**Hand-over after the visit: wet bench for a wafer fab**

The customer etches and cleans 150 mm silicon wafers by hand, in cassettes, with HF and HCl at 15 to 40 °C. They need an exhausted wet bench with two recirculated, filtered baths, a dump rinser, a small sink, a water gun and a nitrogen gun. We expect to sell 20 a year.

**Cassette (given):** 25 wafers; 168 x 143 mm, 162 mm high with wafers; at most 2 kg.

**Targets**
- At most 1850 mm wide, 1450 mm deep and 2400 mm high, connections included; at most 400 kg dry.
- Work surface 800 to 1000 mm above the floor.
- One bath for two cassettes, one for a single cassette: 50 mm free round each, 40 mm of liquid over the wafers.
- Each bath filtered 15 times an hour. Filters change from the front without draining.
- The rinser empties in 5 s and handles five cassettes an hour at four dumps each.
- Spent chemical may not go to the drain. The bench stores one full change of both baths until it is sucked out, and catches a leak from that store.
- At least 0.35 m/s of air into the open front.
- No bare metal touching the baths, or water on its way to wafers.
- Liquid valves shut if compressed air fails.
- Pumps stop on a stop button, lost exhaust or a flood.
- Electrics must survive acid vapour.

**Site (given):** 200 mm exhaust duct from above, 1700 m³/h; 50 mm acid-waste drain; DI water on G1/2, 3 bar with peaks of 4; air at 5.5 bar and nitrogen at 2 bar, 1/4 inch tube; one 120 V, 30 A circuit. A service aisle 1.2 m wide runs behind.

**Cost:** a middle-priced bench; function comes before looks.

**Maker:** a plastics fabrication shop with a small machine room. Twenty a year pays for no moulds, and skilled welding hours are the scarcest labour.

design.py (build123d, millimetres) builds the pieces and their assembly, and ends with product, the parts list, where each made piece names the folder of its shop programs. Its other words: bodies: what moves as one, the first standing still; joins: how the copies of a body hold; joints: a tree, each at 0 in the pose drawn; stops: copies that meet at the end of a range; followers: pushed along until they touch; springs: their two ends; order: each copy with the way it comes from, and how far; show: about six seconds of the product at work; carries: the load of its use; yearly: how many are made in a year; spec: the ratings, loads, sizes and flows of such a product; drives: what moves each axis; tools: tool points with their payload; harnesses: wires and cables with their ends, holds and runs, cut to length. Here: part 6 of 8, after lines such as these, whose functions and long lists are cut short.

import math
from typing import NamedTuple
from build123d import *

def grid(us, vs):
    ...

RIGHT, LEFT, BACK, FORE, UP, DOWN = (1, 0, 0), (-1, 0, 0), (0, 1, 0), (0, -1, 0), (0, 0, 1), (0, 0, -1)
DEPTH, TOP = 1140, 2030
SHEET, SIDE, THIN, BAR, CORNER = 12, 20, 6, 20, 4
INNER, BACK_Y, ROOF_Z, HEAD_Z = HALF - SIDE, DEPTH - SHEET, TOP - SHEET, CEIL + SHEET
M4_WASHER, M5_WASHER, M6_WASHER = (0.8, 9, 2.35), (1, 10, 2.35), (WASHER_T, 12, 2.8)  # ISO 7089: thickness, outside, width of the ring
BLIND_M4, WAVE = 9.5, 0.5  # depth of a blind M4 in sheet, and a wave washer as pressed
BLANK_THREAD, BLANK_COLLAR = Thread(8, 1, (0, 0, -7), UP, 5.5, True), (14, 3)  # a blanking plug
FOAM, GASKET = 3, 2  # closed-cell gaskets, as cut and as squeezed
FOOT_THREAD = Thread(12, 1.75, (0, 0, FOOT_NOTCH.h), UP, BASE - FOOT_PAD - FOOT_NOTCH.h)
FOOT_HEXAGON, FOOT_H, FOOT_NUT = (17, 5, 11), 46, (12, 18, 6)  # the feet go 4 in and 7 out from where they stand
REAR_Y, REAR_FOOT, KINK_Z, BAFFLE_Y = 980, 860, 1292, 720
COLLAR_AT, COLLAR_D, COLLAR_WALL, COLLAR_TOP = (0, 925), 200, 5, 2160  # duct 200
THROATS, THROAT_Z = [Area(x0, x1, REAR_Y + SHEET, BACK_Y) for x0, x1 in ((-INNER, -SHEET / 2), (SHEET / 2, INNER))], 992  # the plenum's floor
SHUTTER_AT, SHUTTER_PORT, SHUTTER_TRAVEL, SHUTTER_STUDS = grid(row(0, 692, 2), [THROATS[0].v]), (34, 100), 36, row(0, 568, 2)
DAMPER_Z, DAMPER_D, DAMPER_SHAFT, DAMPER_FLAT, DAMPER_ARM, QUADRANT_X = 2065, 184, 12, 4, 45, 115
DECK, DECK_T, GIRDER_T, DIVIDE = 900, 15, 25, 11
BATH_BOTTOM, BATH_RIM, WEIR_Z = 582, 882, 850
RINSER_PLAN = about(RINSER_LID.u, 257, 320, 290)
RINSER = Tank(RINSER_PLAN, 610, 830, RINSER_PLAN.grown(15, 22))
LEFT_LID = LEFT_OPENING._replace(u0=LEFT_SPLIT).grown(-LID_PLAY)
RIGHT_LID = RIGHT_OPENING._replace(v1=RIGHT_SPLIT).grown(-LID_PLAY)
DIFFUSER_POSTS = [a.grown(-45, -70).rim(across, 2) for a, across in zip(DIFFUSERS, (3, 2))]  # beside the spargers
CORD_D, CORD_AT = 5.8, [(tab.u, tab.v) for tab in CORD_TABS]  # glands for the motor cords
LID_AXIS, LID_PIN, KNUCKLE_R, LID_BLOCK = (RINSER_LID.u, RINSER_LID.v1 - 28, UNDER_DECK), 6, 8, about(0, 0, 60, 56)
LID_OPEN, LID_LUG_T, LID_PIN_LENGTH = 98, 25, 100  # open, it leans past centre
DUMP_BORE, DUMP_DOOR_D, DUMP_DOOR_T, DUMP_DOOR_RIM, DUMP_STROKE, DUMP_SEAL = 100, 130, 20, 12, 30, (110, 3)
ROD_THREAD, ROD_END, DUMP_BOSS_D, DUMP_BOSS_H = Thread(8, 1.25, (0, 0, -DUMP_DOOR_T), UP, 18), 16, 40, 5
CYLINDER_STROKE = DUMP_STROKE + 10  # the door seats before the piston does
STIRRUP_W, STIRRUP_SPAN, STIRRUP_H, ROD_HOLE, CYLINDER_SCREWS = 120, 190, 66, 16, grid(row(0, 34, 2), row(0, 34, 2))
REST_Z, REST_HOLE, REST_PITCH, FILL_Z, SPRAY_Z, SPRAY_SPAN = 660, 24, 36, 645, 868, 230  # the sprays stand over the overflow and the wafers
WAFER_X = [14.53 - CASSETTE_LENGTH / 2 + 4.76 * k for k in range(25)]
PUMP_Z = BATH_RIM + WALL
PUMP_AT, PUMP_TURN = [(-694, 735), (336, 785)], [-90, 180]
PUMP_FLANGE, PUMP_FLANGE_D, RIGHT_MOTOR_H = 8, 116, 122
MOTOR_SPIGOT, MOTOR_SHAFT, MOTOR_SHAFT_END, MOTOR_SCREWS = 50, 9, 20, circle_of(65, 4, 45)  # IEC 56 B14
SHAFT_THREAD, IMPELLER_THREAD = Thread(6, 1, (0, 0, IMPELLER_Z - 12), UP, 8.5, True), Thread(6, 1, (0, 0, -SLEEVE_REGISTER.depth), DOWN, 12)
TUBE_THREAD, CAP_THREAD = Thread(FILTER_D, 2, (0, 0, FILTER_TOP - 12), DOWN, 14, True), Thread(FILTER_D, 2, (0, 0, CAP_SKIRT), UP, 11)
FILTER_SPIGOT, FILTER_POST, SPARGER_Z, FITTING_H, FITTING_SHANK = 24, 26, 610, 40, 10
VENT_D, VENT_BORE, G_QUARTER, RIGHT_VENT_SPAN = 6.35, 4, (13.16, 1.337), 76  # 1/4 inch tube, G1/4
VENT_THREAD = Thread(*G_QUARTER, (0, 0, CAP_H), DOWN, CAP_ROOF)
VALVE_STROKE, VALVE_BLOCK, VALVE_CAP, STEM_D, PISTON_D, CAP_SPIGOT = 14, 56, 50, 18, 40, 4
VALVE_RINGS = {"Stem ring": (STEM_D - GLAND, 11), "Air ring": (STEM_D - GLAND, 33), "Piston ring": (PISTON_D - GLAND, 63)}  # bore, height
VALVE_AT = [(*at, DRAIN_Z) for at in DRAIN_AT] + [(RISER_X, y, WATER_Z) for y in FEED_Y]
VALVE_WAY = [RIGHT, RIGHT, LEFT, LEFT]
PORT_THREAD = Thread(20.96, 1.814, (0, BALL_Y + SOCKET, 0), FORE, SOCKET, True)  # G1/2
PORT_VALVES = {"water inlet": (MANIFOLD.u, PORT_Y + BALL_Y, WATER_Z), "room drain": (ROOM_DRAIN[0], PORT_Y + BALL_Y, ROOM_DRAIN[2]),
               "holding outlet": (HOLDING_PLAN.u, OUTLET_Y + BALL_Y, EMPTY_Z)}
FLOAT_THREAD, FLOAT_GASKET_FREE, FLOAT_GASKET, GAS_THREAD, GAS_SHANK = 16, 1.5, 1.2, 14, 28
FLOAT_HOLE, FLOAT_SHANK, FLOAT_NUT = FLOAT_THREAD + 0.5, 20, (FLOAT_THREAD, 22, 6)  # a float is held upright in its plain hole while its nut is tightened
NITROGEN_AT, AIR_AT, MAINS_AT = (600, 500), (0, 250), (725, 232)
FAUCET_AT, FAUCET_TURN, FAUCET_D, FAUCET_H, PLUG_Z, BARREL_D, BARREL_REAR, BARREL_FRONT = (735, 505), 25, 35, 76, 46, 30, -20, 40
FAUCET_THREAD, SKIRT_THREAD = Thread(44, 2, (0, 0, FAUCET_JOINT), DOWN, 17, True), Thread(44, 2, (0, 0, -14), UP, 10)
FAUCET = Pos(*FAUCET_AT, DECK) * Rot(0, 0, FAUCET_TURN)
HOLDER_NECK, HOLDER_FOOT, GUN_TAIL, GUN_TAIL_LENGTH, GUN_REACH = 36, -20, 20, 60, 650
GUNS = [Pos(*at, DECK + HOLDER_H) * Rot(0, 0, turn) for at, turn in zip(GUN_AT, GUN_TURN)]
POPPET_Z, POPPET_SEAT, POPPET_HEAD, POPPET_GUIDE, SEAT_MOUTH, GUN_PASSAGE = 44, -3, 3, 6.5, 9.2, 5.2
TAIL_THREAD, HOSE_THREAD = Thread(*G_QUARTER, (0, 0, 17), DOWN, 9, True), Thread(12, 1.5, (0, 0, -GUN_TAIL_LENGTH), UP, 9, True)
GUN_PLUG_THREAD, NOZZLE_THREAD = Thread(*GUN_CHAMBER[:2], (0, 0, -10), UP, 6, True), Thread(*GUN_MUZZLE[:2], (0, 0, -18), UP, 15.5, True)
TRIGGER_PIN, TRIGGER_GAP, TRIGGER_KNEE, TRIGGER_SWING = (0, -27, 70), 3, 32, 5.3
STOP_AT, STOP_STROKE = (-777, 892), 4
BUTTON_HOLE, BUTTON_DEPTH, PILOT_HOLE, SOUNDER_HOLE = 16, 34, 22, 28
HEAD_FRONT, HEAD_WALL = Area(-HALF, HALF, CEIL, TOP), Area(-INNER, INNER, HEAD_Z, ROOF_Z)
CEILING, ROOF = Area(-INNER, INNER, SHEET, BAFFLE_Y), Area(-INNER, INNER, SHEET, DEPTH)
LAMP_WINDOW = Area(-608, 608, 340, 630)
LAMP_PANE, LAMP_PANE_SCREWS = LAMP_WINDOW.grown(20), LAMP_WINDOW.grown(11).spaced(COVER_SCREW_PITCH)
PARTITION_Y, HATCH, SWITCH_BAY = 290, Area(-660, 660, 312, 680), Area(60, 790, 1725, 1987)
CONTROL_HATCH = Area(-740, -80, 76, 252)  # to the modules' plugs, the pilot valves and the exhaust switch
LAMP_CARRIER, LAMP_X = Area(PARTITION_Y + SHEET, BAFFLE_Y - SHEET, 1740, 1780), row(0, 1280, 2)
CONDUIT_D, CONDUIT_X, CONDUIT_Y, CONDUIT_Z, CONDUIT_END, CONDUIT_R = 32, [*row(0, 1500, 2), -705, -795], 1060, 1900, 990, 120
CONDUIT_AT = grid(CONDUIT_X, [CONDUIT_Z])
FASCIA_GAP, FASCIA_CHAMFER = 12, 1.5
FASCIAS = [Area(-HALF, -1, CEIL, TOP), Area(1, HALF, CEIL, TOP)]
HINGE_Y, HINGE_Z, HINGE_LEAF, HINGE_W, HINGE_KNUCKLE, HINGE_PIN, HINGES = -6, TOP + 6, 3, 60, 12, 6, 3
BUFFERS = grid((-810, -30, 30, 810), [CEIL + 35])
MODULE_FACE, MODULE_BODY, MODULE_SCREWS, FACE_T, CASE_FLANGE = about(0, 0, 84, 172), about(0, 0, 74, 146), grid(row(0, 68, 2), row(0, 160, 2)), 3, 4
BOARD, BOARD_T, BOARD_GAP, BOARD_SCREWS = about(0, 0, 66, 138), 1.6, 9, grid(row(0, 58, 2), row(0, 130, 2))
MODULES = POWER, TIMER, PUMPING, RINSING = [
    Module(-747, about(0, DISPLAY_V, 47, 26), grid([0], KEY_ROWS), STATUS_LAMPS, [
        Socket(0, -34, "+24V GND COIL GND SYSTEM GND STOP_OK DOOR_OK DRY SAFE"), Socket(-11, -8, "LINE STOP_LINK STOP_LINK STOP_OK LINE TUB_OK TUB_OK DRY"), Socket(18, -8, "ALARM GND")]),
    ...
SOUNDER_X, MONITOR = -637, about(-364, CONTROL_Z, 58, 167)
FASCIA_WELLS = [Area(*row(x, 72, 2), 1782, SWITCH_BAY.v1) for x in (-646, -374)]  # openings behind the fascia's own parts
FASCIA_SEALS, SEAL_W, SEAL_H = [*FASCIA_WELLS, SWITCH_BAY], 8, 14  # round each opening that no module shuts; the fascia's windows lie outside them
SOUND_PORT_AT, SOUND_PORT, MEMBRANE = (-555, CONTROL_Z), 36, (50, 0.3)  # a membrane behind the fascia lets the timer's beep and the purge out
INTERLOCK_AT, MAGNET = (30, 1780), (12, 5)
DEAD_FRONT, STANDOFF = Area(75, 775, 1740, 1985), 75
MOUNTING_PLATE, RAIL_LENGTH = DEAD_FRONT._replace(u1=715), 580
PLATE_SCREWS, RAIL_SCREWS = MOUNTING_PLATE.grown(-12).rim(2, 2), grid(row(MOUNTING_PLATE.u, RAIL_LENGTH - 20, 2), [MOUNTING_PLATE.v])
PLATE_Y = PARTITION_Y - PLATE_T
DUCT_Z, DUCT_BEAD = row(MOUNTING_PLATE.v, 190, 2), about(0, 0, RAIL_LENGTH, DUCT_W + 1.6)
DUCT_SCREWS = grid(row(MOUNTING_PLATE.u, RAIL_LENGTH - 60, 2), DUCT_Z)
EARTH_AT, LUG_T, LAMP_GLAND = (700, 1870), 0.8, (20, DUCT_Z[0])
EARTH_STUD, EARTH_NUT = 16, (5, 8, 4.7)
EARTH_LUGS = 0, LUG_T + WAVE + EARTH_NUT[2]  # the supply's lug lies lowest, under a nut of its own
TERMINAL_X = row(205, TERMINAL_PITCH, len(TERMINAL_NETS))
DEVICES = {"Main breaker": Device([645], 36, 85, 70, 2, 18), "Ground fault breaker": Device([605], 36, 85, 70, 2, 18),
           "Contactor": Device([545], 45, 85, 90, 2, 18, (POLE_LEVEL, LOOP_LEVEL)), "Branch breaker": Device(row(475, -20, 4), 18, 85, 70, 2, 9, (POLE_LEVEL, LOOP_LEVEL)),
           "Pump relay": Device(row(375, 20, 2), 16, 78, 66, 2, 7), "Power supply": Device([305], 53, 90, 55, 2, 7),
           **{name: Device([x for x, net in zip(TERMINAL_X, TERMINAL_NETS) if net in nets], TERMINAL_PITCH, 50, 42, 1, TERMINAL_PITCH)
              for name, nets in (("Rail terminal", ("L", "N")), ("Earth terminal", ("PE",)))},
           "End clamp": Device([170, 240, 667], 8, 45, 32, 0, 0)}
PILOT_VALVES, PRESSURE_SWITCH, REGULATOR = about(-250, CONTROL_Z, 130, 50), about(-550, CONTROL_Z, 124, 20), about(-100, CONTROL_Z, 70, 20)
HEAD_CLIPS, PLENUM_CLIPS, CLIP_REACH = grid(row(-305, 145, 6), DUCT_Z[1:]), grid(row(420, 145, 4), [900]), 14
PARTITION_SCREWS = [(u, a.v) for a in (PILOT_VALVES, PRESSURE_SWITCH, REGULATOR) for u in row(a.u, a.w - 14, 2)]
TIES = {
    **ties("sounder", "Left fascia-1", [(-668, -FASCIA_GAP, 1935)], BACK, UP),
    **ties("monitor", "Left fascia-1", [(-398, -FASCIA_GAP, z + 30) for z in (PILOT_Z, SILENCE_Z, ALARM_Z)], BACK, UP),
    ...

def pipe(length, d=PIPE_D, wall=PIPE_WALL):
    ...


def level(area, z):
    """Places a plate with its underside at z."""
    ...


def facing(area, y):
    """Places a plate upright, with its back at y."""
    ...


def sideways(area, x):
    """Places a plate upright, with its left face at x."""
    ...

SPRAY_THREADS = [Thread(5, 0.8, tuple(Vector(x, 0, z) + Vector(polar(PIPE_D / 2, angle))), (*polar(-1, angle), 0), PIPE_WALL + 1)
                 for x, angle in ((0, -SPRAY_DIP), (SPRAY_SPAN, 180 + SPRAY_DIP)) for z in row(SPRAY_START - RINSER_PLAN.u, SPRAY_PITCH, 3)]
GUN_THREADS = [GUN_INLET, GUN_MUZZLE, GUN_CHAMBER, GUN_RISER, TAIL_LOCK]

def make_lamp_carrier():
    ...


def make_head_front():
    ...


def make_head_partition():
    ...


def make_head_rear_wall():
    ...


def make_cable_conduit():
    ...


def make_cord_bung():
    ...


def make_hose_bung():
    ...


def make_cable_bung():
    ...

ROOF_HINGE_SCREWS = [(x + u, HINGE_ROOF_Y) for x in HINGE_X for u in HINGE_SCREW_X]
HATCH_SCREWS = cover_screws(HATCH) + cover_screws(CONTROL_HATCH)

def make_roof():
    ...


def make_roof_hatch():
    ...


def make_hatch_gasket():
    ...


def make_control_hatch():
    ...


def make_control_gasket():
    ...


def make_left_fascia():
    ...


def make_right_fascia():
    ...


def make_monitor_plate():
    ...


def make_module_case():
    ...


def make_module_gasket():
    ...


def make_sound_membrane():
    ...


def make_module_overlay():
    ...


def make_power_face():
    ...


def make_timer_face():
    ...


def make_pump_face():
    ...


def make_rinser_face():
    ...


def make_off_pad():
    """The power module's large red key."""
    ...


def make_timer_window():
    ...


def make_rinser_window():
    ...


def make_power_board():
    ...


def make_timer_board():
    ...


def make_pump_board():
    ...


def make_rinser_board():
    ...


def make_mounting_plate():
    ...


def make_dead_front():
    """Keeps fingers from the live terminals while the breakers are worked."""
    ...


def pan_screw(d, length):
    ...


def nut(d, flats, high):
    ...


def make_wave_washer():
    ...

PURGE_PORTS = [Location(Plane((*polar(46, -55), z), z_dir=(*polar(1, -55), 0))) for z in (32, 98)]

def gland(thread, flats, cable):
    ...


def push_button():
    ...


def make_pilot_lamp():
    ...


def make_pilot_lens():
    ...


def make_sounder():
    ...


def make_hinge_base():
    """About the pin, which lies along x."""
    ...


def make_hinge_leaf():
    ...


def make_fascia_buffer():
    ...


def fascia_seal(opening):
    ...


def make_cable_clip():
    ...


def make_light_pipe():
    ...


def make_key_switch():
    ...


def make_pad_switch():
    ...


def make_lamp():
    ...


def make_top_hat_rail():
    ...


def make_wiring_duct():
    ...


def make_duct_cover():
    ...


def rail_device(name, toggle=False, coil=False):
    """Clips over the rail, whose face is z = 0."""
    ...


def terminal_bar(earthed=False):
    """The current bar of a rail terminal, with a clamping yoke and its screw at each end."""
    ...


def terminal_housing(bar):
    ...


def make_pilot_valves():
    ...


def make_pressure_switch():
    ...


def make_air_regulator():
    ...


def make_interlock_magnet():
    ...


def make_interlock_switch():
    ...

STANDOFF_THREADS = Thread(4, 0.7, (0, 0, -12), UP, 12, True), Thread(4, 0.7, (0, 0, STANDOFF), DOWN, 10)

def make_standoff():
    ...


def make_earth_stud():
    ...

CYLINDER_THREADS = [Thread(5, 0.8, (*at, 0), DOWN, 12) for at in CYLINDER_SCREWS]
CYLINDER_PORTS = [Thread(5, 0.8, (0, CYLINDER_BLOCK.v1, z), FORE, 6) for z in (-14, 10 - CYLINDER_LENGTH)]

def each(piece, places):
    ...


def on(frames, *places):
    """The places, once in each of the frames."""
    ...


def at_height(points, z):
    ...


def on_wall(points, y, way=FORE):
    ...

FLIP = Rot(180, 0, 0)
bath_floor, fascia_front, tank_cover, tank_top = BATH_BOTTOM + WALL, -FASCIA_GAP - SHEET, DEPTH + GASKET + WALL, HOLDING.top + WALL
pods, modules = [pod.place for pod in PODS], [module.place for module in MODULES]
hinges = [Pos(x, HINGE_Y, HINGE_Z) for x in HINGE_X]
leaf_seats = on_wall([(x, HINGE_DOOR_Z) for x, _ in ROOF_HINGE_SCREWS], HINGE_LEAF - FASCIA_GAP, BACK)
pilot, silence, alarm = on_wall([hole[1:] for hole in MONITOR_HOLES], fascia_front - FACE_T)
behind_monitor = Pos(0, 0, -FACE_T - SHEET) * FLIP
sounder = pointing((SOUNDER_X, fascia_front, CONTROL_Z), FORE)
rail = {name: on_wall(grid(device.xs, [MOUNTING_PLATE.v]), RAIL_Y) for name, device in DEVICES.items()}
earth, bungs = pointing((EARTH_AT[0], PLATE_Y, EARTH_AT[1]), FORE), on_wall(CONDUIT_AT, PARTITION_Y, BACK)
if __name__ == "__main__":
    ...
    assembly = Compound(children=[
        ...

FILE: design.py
        *each(pan_screw(4, 16), at_height(LAMP_PANE_SCREWS, HEAD_Z + GASKET + THIN)),  # Pane screw
        *each(make_lamp_carrier(), [sideways(LAMP_CARRIER, x - BAR / 2) for x in LAMP_X]),  # Lamp carrier
        level(LAMP_WINDOW, LAMP_CARRIER.v1) * make_lamp(),  # Lamp-1
        *each(pan_screw(4, 10), at_height(grid(LAMP_X, [LAMP_WINDOW.v]), LAMP_CARRIER.v1 + 2)),  # Lamp screw
        facing(HEAD_FRONT, SHEET) * make_head_front(),  # Head front-1
        facing(HEAD_WALL, PARTITION_Y + SHEET) * make_head_partition(),  # Head partition-1
        facing(HEAD_WALL, BAFFLE_Y) * make_head_rear_wall(),  # Head rear wall-1
        *each(make_cable_conduit(), [Location(Plane((x, PARTITION_Y, z), x_dir=DOWN, z_dir=BACK)) for x, z in CONDUIT_AT]),  # Cable conduit
        *each(make_cord_bung(), bungs[:2]),  # Cord bung
        bungs[2] * make_hose_bung(),  # Hose bung-1
        bungs[3] * make_cable_bung(),  # Cable bung-1
        *each(gland(12, 15, CORD_D), on_wall([LAMP_GLAND], PARTITION_Y)),  # Lamp gland
        level(ROOF, ROOF_Z) * make_roof(),  # Roof-1
        level(HATCH, TOP) * make_hatch_gasket(),  # Hatch gasket-1
        level(HATCH, TOP + GASKET) * make_roof_hatch(),  # Roof hatch-1
        level(CONTROL_HATCH, TOP) * make_control_gasket(),  # Control gasket-1
        level(CONTROL_HATCH, TOP + GASKET) * make_control_hatch(),  # Control hatch-1
        *each(pan_screw(5, 18), at_height(HATCH_SCREWS, TOP + GASKET + THIN)),  # Hatch screw
        Pos(*MAINS_AT, TOP) * gland(25, 30, 15),  # Mains gland-1
        facing(FASCIAS[0], -FASCIA_GAP) * make_left_fascia(),  # Left fascia-1
        facing(FASCIAS[1], -FASCIA_GAP) * make_right_fascia(),  # Right fascia-1
        *each(make_hinge_base(), hinges),  # Hinge base
        *each(make_hinge_leaf(), hinges),  # Hinge leaf
        *each(pan_screw(4, 14), at_height(ROOF_HINGE_SCREWS, TOP + HINGE_LEAF)),  # Hinge screw
        *each(pipe(*M4_WASHER), leaf_seats),  # Leaf washer
        *each(pan_screw(4, 12), on(leaf_seats, Pos(0, 0, M4_WASHER[0]))),  # Leaf screw
        *each(make_sound_membrane(), on_wall([SOUND_PORT_AT], 0)),  # Sound membrane
        *each(make_fascia_buffer(), on_wall(BUFFERS, 0)),  # Fascia buffer
        *each(fascia_seal(FASCIA_WELLS[0]), [facing(well, 0) for well in FASCIA_WELLS]),  # Left fascia seal
        facing(SWITCH_BAY, 0) * fascia_seal(SWITCH_BAY),  # Right fascia seal-1
        *each(make_interlock_switch(), on_wall([INTERLOCK_AT], 0)),  # Interlock switch
        *each(make_interlock_magnet(), on_wall([INTERLOCK_AT], -FASCIA_GAP, BACK)),  # Interlock magnet
        facing(MONITOR, fascia_front) * make_monitor_plate(),  # Monitor plate-1
        *each(make_sounder(), [sounder, alarm]),  # Sounder
        *each(nut(SOUNDER_HOLE, 34, 5), [sounder * Pos(0, 0, -SHEET) * FLIP, alarm * behind_monitor]),  # Sounder nut
        silence * push_button(),  # Silence button-1
        pilot * make_pilot_lamp(),  # Pilot lamp-1
        pilot * Pos(0, 0, 9) * make_pilot_lens(),  # Pilot lens-1

        *each(make_module_gasket(), on(modules, Pos(0, 0, -CASE_FLANGE - GASKET))),  # Module gasket
        *each(make_module_case(), modules),  # Module case
        *each(make_module_overlay(), on(modules, Pos(0, 0, FACE_T))),  # Module overlay
        POWER.place * make_power_face(),  # Power face-1
        TIMER.place * make_timer_face(),  # Timer face-1
        PUMPING.place * make_pump_face(),  # Pump face-1
        RINSING.place * make_rinser_face(),  # Rinser face-1
        POWER.place * level(POWER.display, 0) * make_off_pad(),  # Off pad-1
        POWER.place * level(POWER.display, -BOARD_GAP) * make_pad_switch(),  # Pad switch-1
        TIMER.place * level(TIMER.display, 0) * make_timer_window(),  # Timer window-1
        RINSING.place * level(RINSING.display, 0) * make_rinser_window(),  # Rinser window-1
        POWER.place * Pos(0, 0, -BOARD_GAP - BOARD_T) * make_power_board(),  # Power board-1
        TIMER.place * Pos(0, 0, -BOARD_GAP - BOARD_T) * make_timer_board(),  # Timer board-1
        PUMPING.place * Pos(0, 0, -BOARD_GAP - BOARD_T) * make_pump_board(),  # Pump board-1
        RINSING.place * Pos(0, 0, -BOARD_GAP - BOARD_T) * make_rinser_board(),  # Rinser board-1
        *each(pan_screw(3, 8), on(modules, *at_height(BOARD_SCREWS, -BOARD_GAP))),  # Board screw
        *each(pan_screw(3, 16), on(modules, *at_height(MODULE_SCREWS, FACE_T))),  # Module screw
        *each(make_key_switch(), [m.place * place for m in MODULES for place in at_height(m.keys, -BOARD_GAP)]),  # Key switch
        *each(make_light_pipe(), [m.place * place for m in MODULES for place in at_height(m.lamps, FACE_T)]),  # Light pipe

        facing(MOUNTING_PLATE, PARTITION_Y) * make_mounting_plate(),  # Mounting plate-1
        *each(make_standoff(), on_wall(PLATE_SCREWS, PLATE_Y)),  # Standoff
        facing(DEAD_FRONT, PLATE_Y - STANDOFF) * make_dead_front(),  # Dead front-1
        *each(pan_screw(4, 10), on_wall(PLATE_SCREWS, PLATE_Y - STANDOFF - FACE_T)),  # Plate screw
        facing(MOUNTING_PLATE, PLATE_Y) * make_top_hat_rail(),  # Top hat rail-1
        *each(make_wiring_duct(), on_wall(grid([MOUNTING_PLATE.u], DUCT_Z), PLATE_Y)),  # Wiring duct
        *each(pan_screw(4, 6), on_wall(RAIL_SCREWS + DUCT_SCREWS, PLATE_Y - 1)),  # Rail screw
        *each(make_duct_cover(), on_wall(grid([MOUNTING_PLATE.u], DUCT_Z), PLATE_Y)),  # Duct cover
        *each(rail_device("Main breaker", toggle=True), rail["Main breaker"]),  # Main breaker
        *each(rail_device("Ground fault breaker", toggle=True), rail["Ground fault breaker"]),  # Ground fault breaker
        *each(rail_device("Contactor", coil=True), rail["Contactor"]),  # Contactor
        *each(rail_device("Branch breaker", toggle=True), rail["Branch breaker"]),  # Branch breaker
        *each(rail_device("Pump relay", coil=True), rail["Pump relay"]),  # Pump relay
        *each(rail_device("Power supply", coil=True), rail["Power supply"]),  # Power supply
        *each(terminal_housing(terminal_bar()), rail["Rail terminal"]),  # Rail terminal
        *each(terminal_bar(), rail["Rail terminal"]),  # Rail terminal bar
        *each(terminal_housing(terminal_bar(earthed=True)), rail["Earth terminal"]),  # Earth terminal
        *each(terminal_bar(earthed=True), rail["Earth terminal"]),  # Earth terminal bar
        *each(rail_device("End clamp"), rail["End clamp"]),  # End clamp
        earth * make_earth_stud(),  # Earth stud-1
        *each(make_wave_washer(), [earth * Pos(0, 0, z + LUG_T) for z in EARTH_LUGS]),  # Earth lock washer
        *each(nut(*EARTH_NUT), [earth * Pos(0, 0, z + LUG_T + WAVE) for z in EARTH_LUGS]),  # Earth nut
        facing(PILOT_VALVES, PARTITION_Y) * make_pilot_valves(),  # Pilot valves-1
        facing(PRESSURE_SWITCH, PARTITION_Y) * make_pressure_switch(),  # Pressure switch-1
        facing(REGULATOR, PARTITION_Y) * make_air_regulator(),  # Air regulator-1
        *each(pan_screw(4, 16), on_wall(PARTITION_SCREWS, PARTITION_Y - THIN)),  # Partition screw
        *each(make_cable_clip(), on_wall(HEAD_CLIPS, PARTITION_Y) + on_wall(PLENUM_CLIPS, BACK_Y)),  # Cable clip
    ])


# ======== Product
WHITE, NATURAL, SMOKED, BLUE, BLACK = "#eef0f4 plastic", "#e4dfd0 plastic", "#4a3a36 plastic", "#4f88b0 plastic", "#1e1f22 plastic"
STAINLESS = "stainless steel 316"


def made(material, finish, names):
    return {name: {"folder": name.lower().replace(" ", "_"), "material": material, "finish": finish} for name in names.split(", ")}


def standard(size, names, material=STAINLESS, finish="stainless steel"):
    return {name: {"bought": size, "material": material, "finish": finish} for name in names.split(", ")}


def bought(what, material, finish, grams, *threads):
    return {"bought": what, "material": material, "finish": finish, "grams": grams} | ({"threads": list(threads)} if threads else {})


def thread(male, d, pitch, z0, z1, at=(0, 0)):
    return {"male": male, "d": d, "pitch": pitch, "from": [*at, z0], "to": [*at, z1]}


def listed(t):
    return {"male": t.male, "d": t.d, "pitch": t.pitch, "from": list(t.at), "to": list(t.end)}


def some(name, first, last=None):
    """Copies first to last; with one number."""
    return [f"{name}-{k}" for k in (range(first, last + 1) if last else range(1, first + 1))]


def share(name, count, k):
    """The copies that belong to the k-th of several like units."""
    return some(name, count * (k - 1) + 1, count * k)


def of(k, names):
    """The k-th copy of each piece."""
    return [f"{name}-{k}" for name in names.split(", ")]


def join(how, one, *others):
    return [[one, other, how] for other in others]


def put(copies, way=None, travel=60):
    step = {"put": [copies] if isinstance(copies, str) else copies}
    return step | {"from": list(way), "travel": travel} if way else step


def lead_in(copies, *path):
    return put(copies) | {"path": [list(move) for move in path]}


def lower_in(copies, rise):
    """Goes in through the front opening and down."""
    return lead_in(copies, (0, 0, rise), (0, -1100, 0))


def one_by_one(copies, way, travel):
    return [put(copy, way, travel) for copy in copies]


def group(name, *steps):
    return {"group": name, "steps": list(steps)}


def spot(place, *at):
    return list((place * Pos(*at)).position)


def way_of(place, way):
    return list((place * Pos(way)).position - place.position)


LEFT_MOTOR = "single-phase capacitor motor IEC 56 B14, 120 V 90 W 3400 rpm, with thermal protector"
RIGHT_MOTOR = "purged shell motor with B14 face, 120 V 50 W 3000 rpm, with thermal protector"
CYLINDER = f"all-plastic air cylinder with PVDF rod and FKM wiper, bore 32, stroke {CYLINDER_STROKE}"
BALL_VALVE = "compact ball valve, PP with FKM seals, weld socket 20 to G1/2 male, 10 bar"
OUTLET_VALVE = "compact ball valve, PP with FKM seals, compression socket 20 to G1/2 male, 10 bar"
STATIONARY_SEAT = "stationary seat 18 x 33 x 8 for a shaft seal: lapped sintered SiC in an FKM cup"
HINGE = "torque hinge 60 wide, 6 N m"
STOP = "emergency stop button 22 mm, mushroom 40, latching, 2 NC 24 V 3 A"
PILOT = "pilot lamp 22 mm, red, LED 24 V 0.5 W"
RAIL_TERMINAL = "feed-through rail terminal 4 mm2 (AWG10), 600 V 30 A"
EARTH_TERMINAL = "earth rail terminal 4 mm2 (AWG10)"
MOTOR_THREADS = [thread(False, 5, 0.8, 0, 10, at) for at in MOTOR_SCREWS]

pieces = {
    **made("PP", WHITE, "Front panel, Left post, Right post, Left wall, Right wall, Lower back, Upper back, Service cover, Base rail, Base bulkhead, Foot block, "
           "Bulkhead cover, Tub rib, Tub, Rear wall, Plenum web, Exhaust collar, Damper shaft, Damper blade, Damper quadrant, Damper lever, Left pod box, Right pod box, Left pod hood, "
           "Right pod hood, Pod cheek, Left pod bezel, Right pod bezel, Stop guard, Stop box, Ceiling, Lamp carrier, Head front, Head partition, Head rear wall, "
           "Tank cover, Tub sleeve, Standpipe cap, Float bracket, Leak bracket, Standpipe, Tie bridge, Left throat, Right throat, Shutter, Pressure tap, Cable conduit, Roof, Roof hatch, Control hatch, Filter cap, Gooseneck, Spout"),
    **made("PP", NATURAL, "Left floor, Right floor, Low grille, High grille, Deck girder, Well wall, Well side, Front rim, Rear rim, Side rim, Side ledge, "
           "Cross ledge, Left bearer, Right bearer, Sink stringer, Left deck, Right deck, Left bath body, Left bath end, Left bath flange, Left girth, Left weir, "
           "Right bath body, Right bath end, Right bath flange, Right girth, Right weir, Diffuser post, Sink body, Sink end, Sink flange, Sink strainer, Sink tailpipe, "
           "Tank runner, Tank guide, Inspection cover, Room drain, Holding body, Holding end, Holding top, "
           "Rinser body, Rinser end, Rinser inlet end, Rinser flange, Long rinser weir, Short rinser weir, "
           "Cassette rest, Spray ring, Spray post, Fill nozzle, Dump stirrup, Dump door, Lid lug, Lid rest, Sink stop, Cord tab, "
           "Pump flange, Pump column, Pump cover, Pump casing, Discharge pipe, Filter tube, Filter base, Sparger block, Left sparger, Right sparger, Valve body, Valve cap, Pipe stub, "
           "Down pipe, Breather pipe, Hose bar, Drain pipe, Feed pipe, Spray riser, Fill riser, Water manifold, Manifold plug, Manifold hanger, Water pipe, Faucet pipe, "
           "Faucet riser, Emptying pipe, Tub outlet, Main drain, Faucet bracket, Faucet socket, Faucet nut, Faucet body, Faucet barrel, Gun holder"),
    **made("PP", BLUE, "Left fascia, Right fascia, Timer switch plate, Rinser switch plate, Right switch plate"),
    **made("PVC", SMOKED, "Left lid, Right lid, Rinser lid, Lid handle, Lid block, Left pump plate, Right pump plate"),
    **made("PVC", "clear", "Window pane, Lamp pane, Dead front"),
    **made("PVDF", NATURAL, "Left diffuser, Right diffuser, Shaft sleeve, Impeller, Valve plunger, Faucet plug, Gun poppet, Gun plug, Gun tail, Lid pin"),
    **made("PVDF", WHITE, "Water nozzle, Nitrogen nozzle"),
    **made("PTFE", WHITE, "Gun body, Gun trigger, Faucet seat"),
    **made("PFA", WHITE, "Left vent tube, Right vent tube, Sink hose"),
    **made("ABS", BLACK, "Monitor plate, Module case, Power face, Timer face, Pump face, Rinser face"),
    **made("acrylic", "#d8323c plastic", "Off pad, Timer window, Rinser window"),
    **made("PET", "clear", "Module overlay"),
    **made("FR4", "green plastic", "Power board, Timer board, Pump board, Rinser board"),
    **made("foam", "black rubber", "Service gasket, Bulkhead gasket, Tank gasket, Inspection gasket, Hatch gasket, Control gasket, Pane gasket, Module gasket"),  # closed-cell EPDM
    **made("rubber EPDM", "black rubber", "Cord bung, Hose bung, Cable bung"),
    **made(STAINLESS, "stainless steel", "Pump shaft, Shaft coupling"),
    **made("stainless steel 304", "stainless steel", "Valve spring, Gun spring"),
    **made("aluminium 5052-H32", "aluminium", "Mounting plate"),
    **made("foam", WHITE, "Left pod gasket, Right pod gasket"),  # closed-cell EPDM
    **standard("ISO7045 M3x8", "Board screw"),
    **standard("ISO7045 M3x16", "Module screw"),
    **standard("ISO7045 M4x6", "Rail screw"),
    **standard("ISO7045 M4x10", "Lamp screw, Plate screw"),
    **standard("ISO7045 M4x12", "Leaf screw"),
    **standard("ISO7045 M4x14", "Window screw, Hinge screw"),
    **standard("ISO7045 M4x16", "Partition screw, Pane screw"),
    **standard("ISO7045 M4x20", "Tank cover screw"),
    **standard("ISO7045 M4x16", "Bezel screw", finish="blackened steel"),
    **standard("ISO7045 M5x18", "Cover screw, Hatch screw, Bulkhead screw"),
    **standard("ISO7045 M5x20", "Cylinder screw", "PEEK", NATURAL),
    **standard("ISO4762 M4x20", "Casing screw", "PVDF", NATURAL),
    **standard("ISO4017 M6x65", "Valve screw", "PVDF", NATURAL),
    **standard("ISO4762 M5x16", "Motor screw", "PVDF", NATURAL),  # no metal lies open to a bath
    **standard("ISO4017 M5x20", "Flange bolt", "PVDF", NATURAL),
    **standard("ISO7045 M5x18", "Inspection screw", "PVDF", NATURAL),
    **standard("ISO4762 M3x10", "Guard screw", "PVDF", WHITE),
    **standard("ISO7045 M5x18", "Port screw", "PVDF", BLACK),
    **standard("ISO4017 M6x25", "Damper bolt"),
    **standard("ISO7089 M4", "Leaf washer"),
    **standard("ISO7089 M5", "Motor washer, Flange washer", "PVDF", NATURAL),
    **standard("DIN137 M5", "Earth lock washer"),
    **standard("ISO7089 M6", "Damper washer"),
    **standard("ISO4032 M5", "Earth nut"),
    **standard("ISO4035 M12", "Foot nut"),
    **standard("DIN466 M6", "Damper nut"),
    **standard("ISO4017 M6x35", "Shutter bolt", "PVDF", NATURAL),
    **standard("ISO7089 M6", "Throat washer, Shutter washer, Valve washer", "PVDF", NATURAL),
    **standard("DIN466 M6", "Shutter nut", "PVDF", NATURAL),
    **standard("ISO4026 M4x6", "Shaft screw"),
    **standard("ISO4026 M4x8", "Tail screw", "PVDF", WHITE),
    "Left pod bead": bought("welding rod 5 mm, laid with hot gas", "PP", WHITE, 4.2),
    "Right pod bead": bought("welding rod 5 mm, short length, laid with hot gas", "PP", WHITE, 1.9),
    "Trigger pin": bought("pin 3 x 24, knurled at one end", STAINLESS, "stainless steel", 1.4),
    "Plug pin": bought("pin 4 x 20, knurled in the middle", STAINLESS, "stainless steel", 2),
    **{name: {"bought": f"ORING {size}", "material": "rubber FKM", "finish": "black rubber"} for name, size in {
        "Stem ring": "14.5x2", "Plug ring": "14.5x2", "Spigot ring": "20.5x2", "Socket ring": "20.5x2", "Post ring": "22.5x2",
        "Air ring": "14.5x2", "Piston ring": "36.5x2", "Cap ring": "74x2", "Cover ring": "61x2", "Faucet ring": "10x2",
        "Lantern ring": "8x1.5", "Passage ring": "8x1.5", "Tail ring": "8x1.5",
        "Poppet ring": "5x1.5", "Guide ring": "4x1.5", "Chamber ring": "12x1.5", "Dump seal": "110x3"}.items()},
    "Seat ring": bought("flat valve washer 6 x 15 x 3, 60 Shore A", "rubber FKM", "black rubber", 0.8),
    "Levelling foot": bought("levelling foot M12 with hexagon 17, pad 40", "PA6-GF30", WHITE, 15, thread(True, *FOOT_THREAD[:2], FOOT_HEXAGON[2], FOOT_H)),
    "Float switch": bought("side-entry float switch M16 with M8 socket, PP, reed 24 V 0.5 A", "PP", NATURAL, 25, thread(True, FLOAT_THREAD, 1.5, 0, -FLOAT_SHANK)),
    "Float nut": bought("lock nut M16 x 1.5", "PVDF", NATURAL, 2.5, thread(False, FLOAT_THREAD, 1.5, 0, FLOAT_NUT[2])),
    "Float gasket": bought("flat gasket 16 x 22 x 1.5", "rubber FKM", "black rubber", 0.5),
    "Flood switch": bought("side-entry float switch M16 with potted PTFE lead, PP, reed 24 V 0.5 A", "PP", NATURAL, 25, thread(True, FLOAT_THREAD, 1.5, 0, -FLOAT_SHANK)),
    "Pipe grommet": bought("push-through tank grommet for pipe 20, hole 26", "rubber FKM", "black rubber", 8),
    "Air fitting": bought("push-in fitting M5 for tube 4", "PP", WHITE, 2, thread(True, 5, 0.8, 0, -4)),
    "Spray nozzle": bought("flat spray nozzle M5, 110 degrees, 1 L/min at 3 bar", "PVDF", NATURAL, 0.7, thread(True, *SPRAY_THREADS[0][:2], 0, -SPRAY_THREADS[0].length)),
    "Hose nut": bought("compression nut M12 x 1.5 with ferrule, for 1/4 inch tube", "PVDF", NATURAL, 4, thread(False, *HOSE_THREAD[:2], 0, 8)),
    "Dump cylinder": bought(CYLINDER, "PVDF", NATURAL, 210, *map(listed, CYLINDER_THREADS + CYLINDER_PORTS)),
    "Dump rod": bought(CYLINDER, "PVDF", NATURAL, 15, thread(True, *ROD_THREAD[:2], STIRRUP_H - DUMP_DOOR_T, STIRRUP_H - DUMP_DOOR_T + ROD_END)),
    "Cassette": bought("process cassette for 25 wafers of 150 mm", "PFA", WHITE, 620) | {"prop": True},
    "Wafer": bought("silicon wafer 150 mm", "silicon", "chrome", 27) | {"prop": True},
    "Left motor": bought(LEFT_MOTOR, "aluminium A380", "#12608f paint", 2900, *MOTOR_THREADS),
    "Left motor shaft": bought(LEFT_MOTOR, "steel C45", "steel", 20),
    "Right motor": bought(RIGHT_MOTOR, "steel DC01", "#24588c paint", 1900,
                          *[{"male": False, "d": 10, "pitch": 1, "from": spot(port, 0, 0, 0), "to": spot(port, 0, 0, -8)} for port in PURGE_PORTS]),
    "Right motor flange": bought(RIGHT_MOTOR, "aluminium A380", "black paint", 200, *MOTOR_THREADS),
    "Right motor cap": bought(RIGHT_MOTOR, "aluminium A380", "black paint", 180),
    "Purge fitting": bought("push-in fitting M10 x 1 for tube 4", "PP", WHITE, 3, thread(True, 10, 1, 0, -6)),
    "Right motor shaft": bought(RIGHT_MOTOR, "steel C45", "steel", 20),
    "V ring": bought("V-ring seal for a shaft of 16", "rubber FKM", "black rubber", 2),
    "Counterface": bought(STATIONARY_SEAT, "ceramic SiC", "dark grey plastic", 8.5),
    "Counterface cup": bought(STATIONARY_SEAT, "rubber FKM", "black rubber", 3.5),
    **dict.fromkeys(("Lantern plug", "Passage screw"), bought("blanking plug M8 x 1 with collar 14 and hexagon socket", "PVDF", WHITE, 1.3, listed(BLANK_THREAD))),
    "Filter cartridge": bought("pleated filter cartridge 63 x 254, 1 micron, one end open", "PP", WHITE, 180),
    "Tube fitting": bought("male connector G1/4 with sealing lip, for 1/4 inch tube", "PFA", WHITE, 18, thread(True, *G_QUARTER, 0, -FITTING_SHANK)),
    **dict.fromkeys(("Vent plug", "Cap vent"), bought("press-in vent plug 6 x 6 of porous PTFE, water entry at 1 bar", "PTFE", WHITE, 0.1)),
    "Gas inlet": bought("push-in bulkhead union M14 for 1/4 inch tube", "PP", WHITE, 11, thread(True, GAS_THREAD, 1.5, 0, -GAS_SHANK)),
    "Purge inlet": bought("push-in bulkhead union M14, 1/4 inch tube to tube 4, with orifice for 2 L/min at 2 bar", "PP", WHITE, 11, thread(True, GAS_THREAD, 1.5, 0, -GAS_SHANK)),
    "Elbow": bought("socket-weld elbow 20", "PP", NATURAL, 20),
    "Main elbow": bought("socket-weld elbow 50", "PP", NATURAL, 110),
    **dict.fromkeys(("Pipe cap", "Spray cap"), bought("socket-weld cap 20", "PP", NATURAL, 6)),
    "Port valve": bought(BALL_VALVE, "PP", NATURAL, 45, listed(PORT_THREAD)),
    "Port handle": bought(BALL_VALVE, "PP", "#c8281e plastic", 18),
    "Outlet valve": bought(OUTLET_VALVE, "PP", NATURAL, 50, listed(PORT_THREAD)),
    "Outlet handle": bought(OUTLET_VALVE, "PP", "#c8281e plastic", 18),
    "Port cap": bought("screw cap G1/2 with seal", "PP", NATURAL, 7, thread(False, *PORT_THREAD[:2], -12, 0)),
    **dict.fromkeys(("Faucet union", "Riser union", "Valve union"), bought("socket-weld union 20", "PP", NATURAL, 35)),
    "Drain union": bought("socket-weld union 50", "PP", NATURAL, 130),
    "Pod button": bought("sealed push button 16 mm, 18 x 24, white, 24 V 1 A", "PC", WHITE, 10, thread(True, BUTTON_HOLE, 1, 0, -22)),

    "Silence button": bought("push button 16 mm, 18 x 24, green, 24 V 1 A", "PC", "#10c080 plastic", 10, thread(True, BUTTON_HOLE, 1, 0, -22)),
    "Button nut": bought("panel nut M16 x 1", "PA6", BLACK, 1, thread(False, BUTTON_HOLE, 1, 0, 4)),
    "Panel nut": bought("panel nut M22 x 1", "PA6", BLACK, 2, thread(False, PILOT_HOLE, 1, 0, 5)),
    "Sounder nut": bought("panel nut M28 x 1", "PA6", BLACK, 2, thread(False, SOUNDER_HOLE, 1, 0, 5)),
    **standard("GLAND M12", "Pod gland, Deck gland, Stop gland, Standpipe gland", "PVDF", NATURAL),
    "Lamp gland": {"bought": "GLAND M12"},
    "Cable clip": bought("push-in cable clip with barbed stem, for a cable of 6", "PP", WHITE, 1),
    "Mains gland": bought("cable gland M25", "PA6", BLACK, 20, thread(True, 25, 1.5, 0, -8)),
    "Stop switch": bought(STOP, "PA6", WHITE, 30, thread(True, PILOT_HOLE, 1, 0, -16)),
    "Stop button": bought(STOP, "PA6", "#9c2420 plastic", 12),
    "Pilot lamp": bought(PILOT, "PA6", "chrome", 25, thread(True, PILOT_HOLE, 1, 0, -24)),
    "Pilot lens": bought(PILOT, "PC", "#d0101c plastic", 4),
    "Sounder": bought("panel piezo sounder 28 mm, 24 V 0.4 W", "PA6", BLACK, 30, thread(True, SOUNDER_HOLE, 1, 0, -24)),
    "Lamp": bought("sealed LED luminaire 1200 mm, 120 V 40 W", "PC", WHITE, 2200),
    "Hinge base": bought(HINGE, "stainless steel 304", "stainless steel", 60),
    "Hinge leaf": bought(HINGE, "stainless steel 304", "stainless steel", 50),
    "Sound membrane": bought("weld-on acoustic vent 50, a microporous membrane on a PP carrier", "PP", WHITE, 0.4),
    "Fascia buffer": bought("push-in buffer 20 x 12 for a hole of 6", "rubber EPDM", "black rubber", 4),
    **{f"{side} fascia seal": bought(f"press-in sealing frame {a.w:g} x {a.h} of hollow sponge profile {SEAL_W} x {SEAL_H}, 25 N a metre", "rubber EPDM", "black rubber", grams)
       for side, a, grams in (("Left", FASCIA_WELLS[0], 17), ("Right", SWITCH_BAY, 60))},
    "Key switch": bought("tactile key switch with oblong cap 16 x 5.5, 24 V 50 mA", "PC", WHITE, 1),
    "Pad switch": bought("tactile switch 12 x 12 x 9, 24 V 50 mA", "PA6", BLACK, 1),
    "Light pipe": bought("flush press-in light pipe 4 x 10", "PC", "grey plastic", 0.15),
    "Top hat rail": bought("top-hat rail 35 x 7.5, 580 long", "galvanised steel DX51D", "zinc steel", 230),
    "Wiring duct": bought("slotted wiring duct 25 x 60, 580 long", "PVC", "grey plastic", 105),
    "Duct cover": bought("cover for a wiring duct 25 wide, 580 long", "PVC", "grey plastic", 40),
    "Main breaker": bought("circuit breaker and isolator, 2 poles, 120 V 30 A", "PA6", "grey plastic", 240),
    "Ground fault breaker": bought("ground-fault breaker, 2 poles, 120 V 40 A 10 mA", "PA6", "grey plastic", 220),
    "Contactor": bought("contactor 120 V 32 A, coil 24 V 3 W", "PA6", "grey plastic", 450),
    "Branch breaker": bought("circuit breaker, 1 pole and neutral, 120 V 4 A", "PA6", "grey plastic", 120),
    "Pump relay": bought("relay in rail socket, 2 poles, 120 V 8 A, coil 24 V 0.5 W", "PA6", "grey plastic", 65),
    "Power supply": bought("rail power supply 120 V to 24 V 60 W", "PC", "grey plastic", 200),
    "Rail terminal": bought(RAIL_TERMINAL, "PA6", "grey plastic", 6),
    "Rail terminal bar": bought(RAIL_TERMINAL, "brass C360", "nickel", 5),
    "Earth terminal": bought(EARTH_TERMINAL, "PA6", "#8fb82a plastic", 6),
    "Earth terminal bar": bought(EARTH_TERMINAL, "brass C360", "nickel", 11),
    "End clamp": bought("end clamp for a top-hat rail", "PA6", "grey plastic", 10),
    "Standoff": bought("hexagon standoff M4 x 75, male and female", "brass C360", "nickel", 34, *map(listed, STANDOFF_THREADS)),
    "Earth stud": bought("flush press-in stud M5 x 20", "stainless steel 304", "stainless steel", 3.1, thread(True, 5, 0.8, 0, EARTH_STUD)),
    "Interlock switch": bought("magnetic safety switch M12, 24 V 0.5 A", "PA6-GF30", "#c8281e plastic", 15, thread(True, 12, 1, 0, -28)),
    "Interlock magnet": bought("disc magnet 12 x 5 in a sealed, barbed case", "PA6", "#c8281e plastic", 5),
    "Air regulator": bought("filter regulator for 1/4 inch tube, 0.5 to 8 bar, with gauge", "aluminium A380", "grey plastic", 260),
    "Pilot valves": bought("manifold of five solenoid pilot valves, 24 V 1 W each", "aluminium 6061-T6", "aluminium", 520),
    "Pressure switch": bought("exhaust pressure switch 20 to 200 Pa, 24 V 1 A", "PC", "grey plastic", 150),
}
for name, threads in {
    "Filter tube": [TUBE_THREAD], "Filter cap": [CAP_THREAD, VENT_THREAD], "Pump shaft": [SHAFT_THREAD], "Impeller": [IMPELLER_THREAD],
    "Water nozzle": [NOZZLE_THREAD], "Nitrogen nozzle": [NOZZLE_THREAD], "Gun plug": [GUN_PLUG_THREAD], "Gun tail": [TAIL_THREAD, HOSE_THREAD], "Gun body": GUN_THREADS,
    "Faucet socket": [FAUCET_THREAD], "Faucet nut": [SKIRT_THREAD],
}.items():
    pieces[name]["threads"] = [listed(t) for t in threads]
pieces["Sink hose"]["flexible"] = True

SIDES = {1: "Left", 2: "Right"}
VALVE_NAMES = dict(enumerate(["left drain", "right drain", "spray valve", "fill valve"], 1))
HAND_VALVES = dict(zip(PORT_VALVES, [of(1, "Port valve, Port handle"), of(2, "Port valve, Port handle"), of(1, "Outlet valve, Outlet handle")]))
GUN_NAMES = {1: "nitrogen", 2: "water"}
MODULE_NAMES = dict(enumerate(["Power", "Timer", "Pump", "Rinser"], 1))


BRIDGES = {name: f"Tie bridge-{k}" for k, name in enumerate(TIES, 1)}


def bridges_on(copy):
    return [BRIDGES[name] for name, tie in TIES.items() if tie.on == copy]


def batch(name, places, k):
    """The copies at the k-th of several lists of places."""
    before = sum(map(len, places[:k - 1]))
    return some(name, before + 1, before + len(places[k - 1]))


def keys_of(k):
    return batch("Key switch", [module.keys for module in MODULES], k)


def clips_of(k):
    return batch("Cable clip", [HEAD_CLIPS, PLENUM_CLIPS], k)


def leaves_of(k):
    return share("Hinge leaf", HINGES, k) + share("Leaf washer", 2 * HINGES, k) + share("Leaf screw", 2 * HINGES, k)


def posts_of(k):
    return batch("Diffuser post", DIFFUSER_POSTS, k)


bodies = {
    "frame": ["Front panel-1"],
    **{f"{side.lower()} rotor": [f"{side} motor shaft-1", *of(k, "Shaft coupling, Pump shaft, Shaft screw, Shaft sleeve, V ring, Impeller")] for k, side in SIDES.items()},
    **{f"{side.lower()} lid": [f"{side} lid-1", f"Lid handle-{k}"] for k, side in SIDES.items()},
    **{name: [f"Valve plunger-{k}", *[f"{ring_name}-{k}" for ring_name in ("Seat ring", *VALVE_RINGS)]] for k, name in VALVE_NAMES.items()},
    **{name: [handle] for name, (_, handle) in HAND_VALVES.items()},
    "dump door": ["Dump door-1", "Dump rod-1", "Dump seal-1"],
    "rinser lid": ["Rinser lid-1", "Lid block-1", "Lid handle-3"],
    "cassette": ["Cassette-1", *some("Wafer", len(WAFER_X))],
    "faucet": ["Faucet plug-1", "Plug pin-1", *some("Plug ring", 2)],
    **{f"{name} gun": [*of(k, "Gun body, Gun tail, Hose nut, Trigger pin, Gun spring, Gun plug, Chamber ring, Passage screw, Passage ring, Tail ring, Tail screw"),
                       f"{name.title()} nozzle-1"] for k, name in GUN_NAMES.items()},
    **{f"{name} trigger": [f"Gun trigger-{k}"] for k, name in GUN_NAMES.items()},
    **{f"{name} poppet": of(k, "Gun poppet, Poppet ring, Guide ring") for k, name in GUN_NAMES.items()},
    "stop button": ["Stop button-1"],
    **{f"{side.lower()} shutter": [f"Shutter-{k}"] for k, side in SIDES.items()},
    "damper": ["Damper shaft-1", "Damper blade-1", "Damper lever-1", "Damper bolt-1", "Damper nut-1", *some("Damper washer", 2)],
    "left fascia": ["Left fascia-1", *leaves_of(1), "Monitor plate-1", *some("Sounder", 2), *some("Sounder nut", 2),
                    "Silence button-1", "Button nut-5", "Pilot lamp-1", "Pilot lens-1", "Panel nut-2", *bridges_on("Left fascia-1")],
    "right fascia": ["Right fascia-1", *leaves_of(2), "Interlock magnet-1"],
}


def joint(name, kind, at, axis, reach=None, base="frame", moves=None, **more):
    return {"name": name, "type": kind, "on": base, "moves": moves or name, "at": list(at), "axis": list(axis)} | ({"range": [0, reach]} if reach else {}) | more


def stop_at(name, value, *between):
    return {"joint": name, "at": value, "between": list(between)}


joints = [
    *[joint(f"{side.lower()} pump", "hinge", (*PUMP_AT[k - 1], PUMP_Z + PUMP_FLANGE), DOWN, moves=f"{side.lower()} rotor") for k, side in SIDES.items()],
    *[joint(name, "slide", VALVE_AT[k - 1], VALVE_WAY[k - 1], VALVE_STROKE) for k, name in VALVE_NAMES.items()],
    *[joint(name, "hinge", at, DOWN, 90, holds_by=HAND_VALVES[name]) for name, at in PORT_VALVES.items()],
    joint("dump door", "slide", (RINSER_PLAN.u, RINSER_PLAN.v, RINSER.bottom - STIRRUP_H), DOWN, DUMP_STROKE),
    joint("rinser lid", "hinge", LID_AXIS, LEFT, LID_OPEN, holds_by="hand"),  # only between its stops: at either one its weight keeps it
    joint("left lid", "slide", (LEFT_LID.u, LEFT_LID.v, BATH_RIM), UP, 250, loose=True),
    joint("right lid", "slide", (RIGHT_LID.u, RIGHT_LID.v, BATH_RIM), UP, 250, loose=True),
    joint("cassette", "slide", (RINSER_PLAN.u, RINSER_PLAN.v, REST_Z + THIN), UP, 560, loose=True, after={"rinser lid": LID_OPEN}),
    joint("faucet", "hinge", (*FAUCET_AT, DECK + PLUG_Z), way_of(FAUCET, FORE), 90, holds_by=["Plug ring-1", "Faucet barrel-1"]),
    *[j for gun, name in zip(GUNS, GUN_NAMES.values()) for j in (
        joint(f"{name} gun", "slide", gun.position, UP, GUN_REACH, loose=True),  # on its hose it goes any way once it is out
        joint(f"{name} trigger", "hinge", spot(gun, TRIGGER_PIN), way_of(gun, RIGHT), TRIGGER_SWING, f"{name} gun", holds_by="hand"),
        joint(f"{name} poppet", "slide", spot(gun, 0, POPPET_SEAT, POPPET_Z), way_of(gun, BACK), TRIGGER_GAP, f"{name} gun"))],
    joint("stop button", "slide", (STOP_AT[0], 0, STOP_AT[1]), BACK, STOP_STROKE, holds_by=["Stop switch-1", "Stop button-1"]),
    *[joint(f"{side.lower()} shutter", "slide", (*SHUTTER_AT[k - 1], THROAT_Z), RIGHT, SHUTTER_TRAVEL, holds_by=[f"Shutter-{k}", f"{side} throat-1"]) for k, side in SIDES.items()],
    joint("damper", "hinge", (*COLLAR_AT, DAMPER_Z), LEFT, 90, holds_by=["Damper lever-1", "Damper quadrant-1"]),
    *[joint(f"{side.lower()} fascia", "hinge", (FASCIAS[k - 1].u, HINGE_Y, HINGE_Z), LEFT, 90,
            holds_by=of(HINGES * k, "Hinge base, Hinge leaf")) for k, side in SIDES.items()],  # all three of its torque hinges hold it
]

stops = [
    *[s for k, name in VALVE_NAMES.items() for s in (stop_at(name, 0, f"Valve plunger-{k}", f"Valve body-{k}"), stop_at(name, VALVE_STROKE, f"Valve plunger-{k}", f"Valve cap-{k}"))],
    *[stop_at(name, angle, handle, valve) for name, (valve, handle) in HAND_VALVES.items() for angle in (0, 90)],
    stop_at("dump door", 0, "Dump door-1", "Rinser body-1"), stop_at("dump door", DUMP_STROKE, "Dump rod-1", "Dump cylinder-1"),
    stop_at("rinser lid", 0, "Rinser lid-1", "Lid rest-1"), stop_at("rinser lid", LID_OPEN, "Rinser lid-1", "Lid lug-1"),
    *[stop_at("faucet", angle, "Plug pin-1", "Faucet barrel-1") for angle in (0, 90)],
    *[stop_at(f"{side.lower()} shutter", travel, f"Shutter-{k}", f"Shutter bolt-{2 * k}") for k, side in SIDES.items() for travel in (0, SHUTTER_TRAVEL)],
    *[stop_at("damper", angle, "Damper bolt-1", "Damper quadrant-1") for angle in (0, 90)],
    *[stop_at(f"{name} trigger", angle, f"Gun trigger-{k}", f"Gun body-{k}") for k, name in GUN_NAMES.items() for angle in (0, TRIGGER_SWING)],
    stop_at("stop button", STOP_STROKE, "Stop button-1", "Stop switch-1"),
    *[stop_at(f"{side.lower()} fascia", 0, f"{side} fascia-1", f"Fascia buffer-{2 * k}") for k, side in SIDES.items()],
    *[stop_at(f"{side.lower()} fascia", 90, f"Hinge leaf-{HINGES * k}", f"Hinge base-{HINGES * k}") for k, side in SIDES.items()],
]

# Welds in PP are hot-gas rod welds: a pipe slips into a machined socket and gets a fillet round its mouth. Only the bought fittings are
# socket-fused, and are drawn as fused. PVC and acrylic are solvent-cemented.
WALLS, BUNGS = ["Left wall-1", "Right wall-1"], [*some("Cord bung", 2), "Hose bung-1", "Cable bung-1"]
TUB_BEARERS = ["Base bulkhead-1", "Tub rib-1"]
CONDUITS = {side: [f"Cable conduit-{k}" for k, x in enumerate(CONDUIT_X, 1) if area.u0 < x < area.u1] for side, area in zip(SIDES.values(), THROATS)}
RAIL_COPIES = {f"{name}-{k}": x for name, device in DEVICES.items() for k, x in enumerate(device.xs, 1)}
TERMINALS = sorted((copy for copy, x in RAIL_COPIES.items() if x in TERMINAL_X), key=RAIL_COPIES.get)
END_CLAMPS = some("End clamp", len(DEVICES["End clamp"].xs))
joins = [
    *join("weld", "Front panel-1", *WALLS, "Left post-1", "Right post-1", "Left floor-1", "Right floor-1", "Base rail-1", "Tub-1", *TUB_BEARERS,
          *some("Deck girder", 4), "Front rim-1", "Left pod box-1", "Right pod box-1", *some("Pod cheek", 4), "Stop box-1"),
    *[j for copy in ("Lower back-1", "Upper back-1", "Tub-1", "Rear wall-1", "Well wall-1", "Well wall-2", "Ceiling-1", "Head front-1", "Head partition-1",
                     "Head rear wall-1", "Roof-1") for j in join("weld", copy, *WALLS)],
    *join("weld", "Left wall-1", "Left post-1", "Left floor-1", "Deck girder-1", "Side rim-1", *some("Foot block", 3)),
    *join("weld", "Right wall-1", "Right post-1", "Right floor-1", "Deck girder-4", "Side rim-4", *some("Foot block", 4, 6)),
    *join("weld", "Lower back-1", "Upper back-1", "Left floor-1", "Right floor-1", "Base rail-1", "Tub-1", *TUB_BEARERS, *some("Deck girder", 4),
          "Water pipe-1", "Room drain-1", "Main drain-1"),
    *join("weld", "Left floor-1", "Base bulkhead-1", *some("Foot block", 3), "Foot block-7", "Leak bracket-1", *some("Tank runner", 3), *some("Tank guide", 2)),
    *join("weld", "Right floor-1", "Base rail-1", *some("Foot block", 4, 6)),
    *join("weld", "Base bulkhead-1", "Foot block-7"),
    *join("weld", "Tub-1", *TUB_BEARERS, *some("Tub sleeve", 3), "Tub outlet-1", *some("Standpipe", 2), "Float bracket-1", "Hose bar-1"),
    *join("weld", "Rear wall-1", *some("Low grille", 2), *some("High grille", 2), "Rear rim-1"),
    *join("weld", "Plenum web-1", "Rear wall-1", "Upper back-1"),
    *[j for side, conduits in CONDUITS.items() for j in join("weld", f"{side} throat-1", "Rear wall-1", "Plenum web-1", f"{side} wall-1", "Upper back-1", *conduits)],
    *join("weld", "Ceiling-1", "Head front-1", "Head partition-1", "Head rear wall-1"),
    *join("weld", "Head partition-1", *some("Lamp carrier", 2), *some("Cable conduit", 4)),
    *join("weld", "Head rear wall-1", *some("Lamp carrier", 2), *some("Cable conduit", 4)),
    *[[tie.on, BRIDGES[name], "weld"] for name, tie in TIES.items()],
    *[[copy, f"Cable conduit-{k}", "press"] for k, copy in enumerate(BUNGS, 1)],
    *join("weld", "Roof-1", "Head front-1", "Head partition-1", "Head rear wall-1", "Upper back-1", "Exhaust collar-1", "Damper quadrant-1"),
    *join("weld", "Damper shaft-1", "Damper blade-1", "Damper lever-1"),
    *[j for k in range(1, 5) for j in join("weld", f"Well side-{k}", f"Deck girder-{k}", f"Side rim-{k}", f"Side ledge-{k}", *some("Well wall", 2))],
    *join("weld", "Well wall-1", "Front rim-1", "Cross ledge-1", "Cross ledge-3"),
    *join("weld", "Well wall-2", "Rear rim-1", "Cross ledge-2", "Cross ledge-4"),
    *[j for copy in some("Left bearer", 4) for j in join("weld", copy, *some("Well side", 2))],
    *[j for copy in some("Right bearer", 2) for j in join("weld", copy, *some("Well side", 3, 4), *some("Sink stringer", 2))],
    *[j for tank, top in (("Left bath", "flange"), ("Right bath", "flange"), ("Sink", "flange"), ("Holding", "top"))
      for j in join("weld", f"{tank} body-1", *some(f"{tank} end", 2), f"{tank} {top}-1") + join("weld", f"{tank} {top}-1", *some(f"{tank} end", 2))],
    *join("weld", "Sink strainer-1", "Sink body-1", "Sink tailpipe-1"),
    *join("rests", "Sink flange-1", *some("Sink stringer", 2)),
    *join("weld", "Sink stop-1", "Sink stringer-1"),
    *join("weld", "Faucet bracket-1", "Sink stringer-2", "Side ledge-4", "Faucet socket-1"),
    *join("press", "Holding top-1", *some("Pipe grommet", 3)),
    *[[f"Pipe grommet-{k + 3}", f"Tub sleeve-{k}", "press"] for k in (1, 2, 3)],
    *join("press", "Breather pipe-1", "Pipe grommet-3", "Pipe grommet-6"),
    *join("press", "Tank cover-1", "Pipe grommet-7"),
    *join("crimp", "Emptying pipe-1", "Outlet valve-1"),  # the valve's nut squeezes a grip ring onto it, and can be undone
    *join("rests", "Holding body-1", *some("Tank runner", 3)),
    *join("rests", "Rinser flange-1", *some("Left bearer", 3, 4)),
    *join("weld", "Rinser body-1", "Rinser end-1", "Rinser inlet end-1", "Rinser flange-1", "Cassette rest-1", "Dump stirrup-1"),
    *join("weld", "Rinser flange-1", "Rinser end-1", "Rinser inlet end-1", *some("Lid lug", 2), "Lid rest-1", *some("Long rinser weir", 2)),
    *[j for copy in some("Short rinser weir", 2) for j in join("weld", copy, "Rinser flange-1", *some("Long rinser weir", 2))],
    *join("weld", "Rinser inlet end-1", "Fill nozzle-1"),
    *[j for copy in some("Spray post", 2) for j in join("weld", copy, "Rinser flange-1", "Spray ring-1")],
    *join("press", "Lid pin-1", *some("Lid lug", 2)),
    *join("glue", "Rinser lid-1", "Lid block-1", "Lid handle-3"),
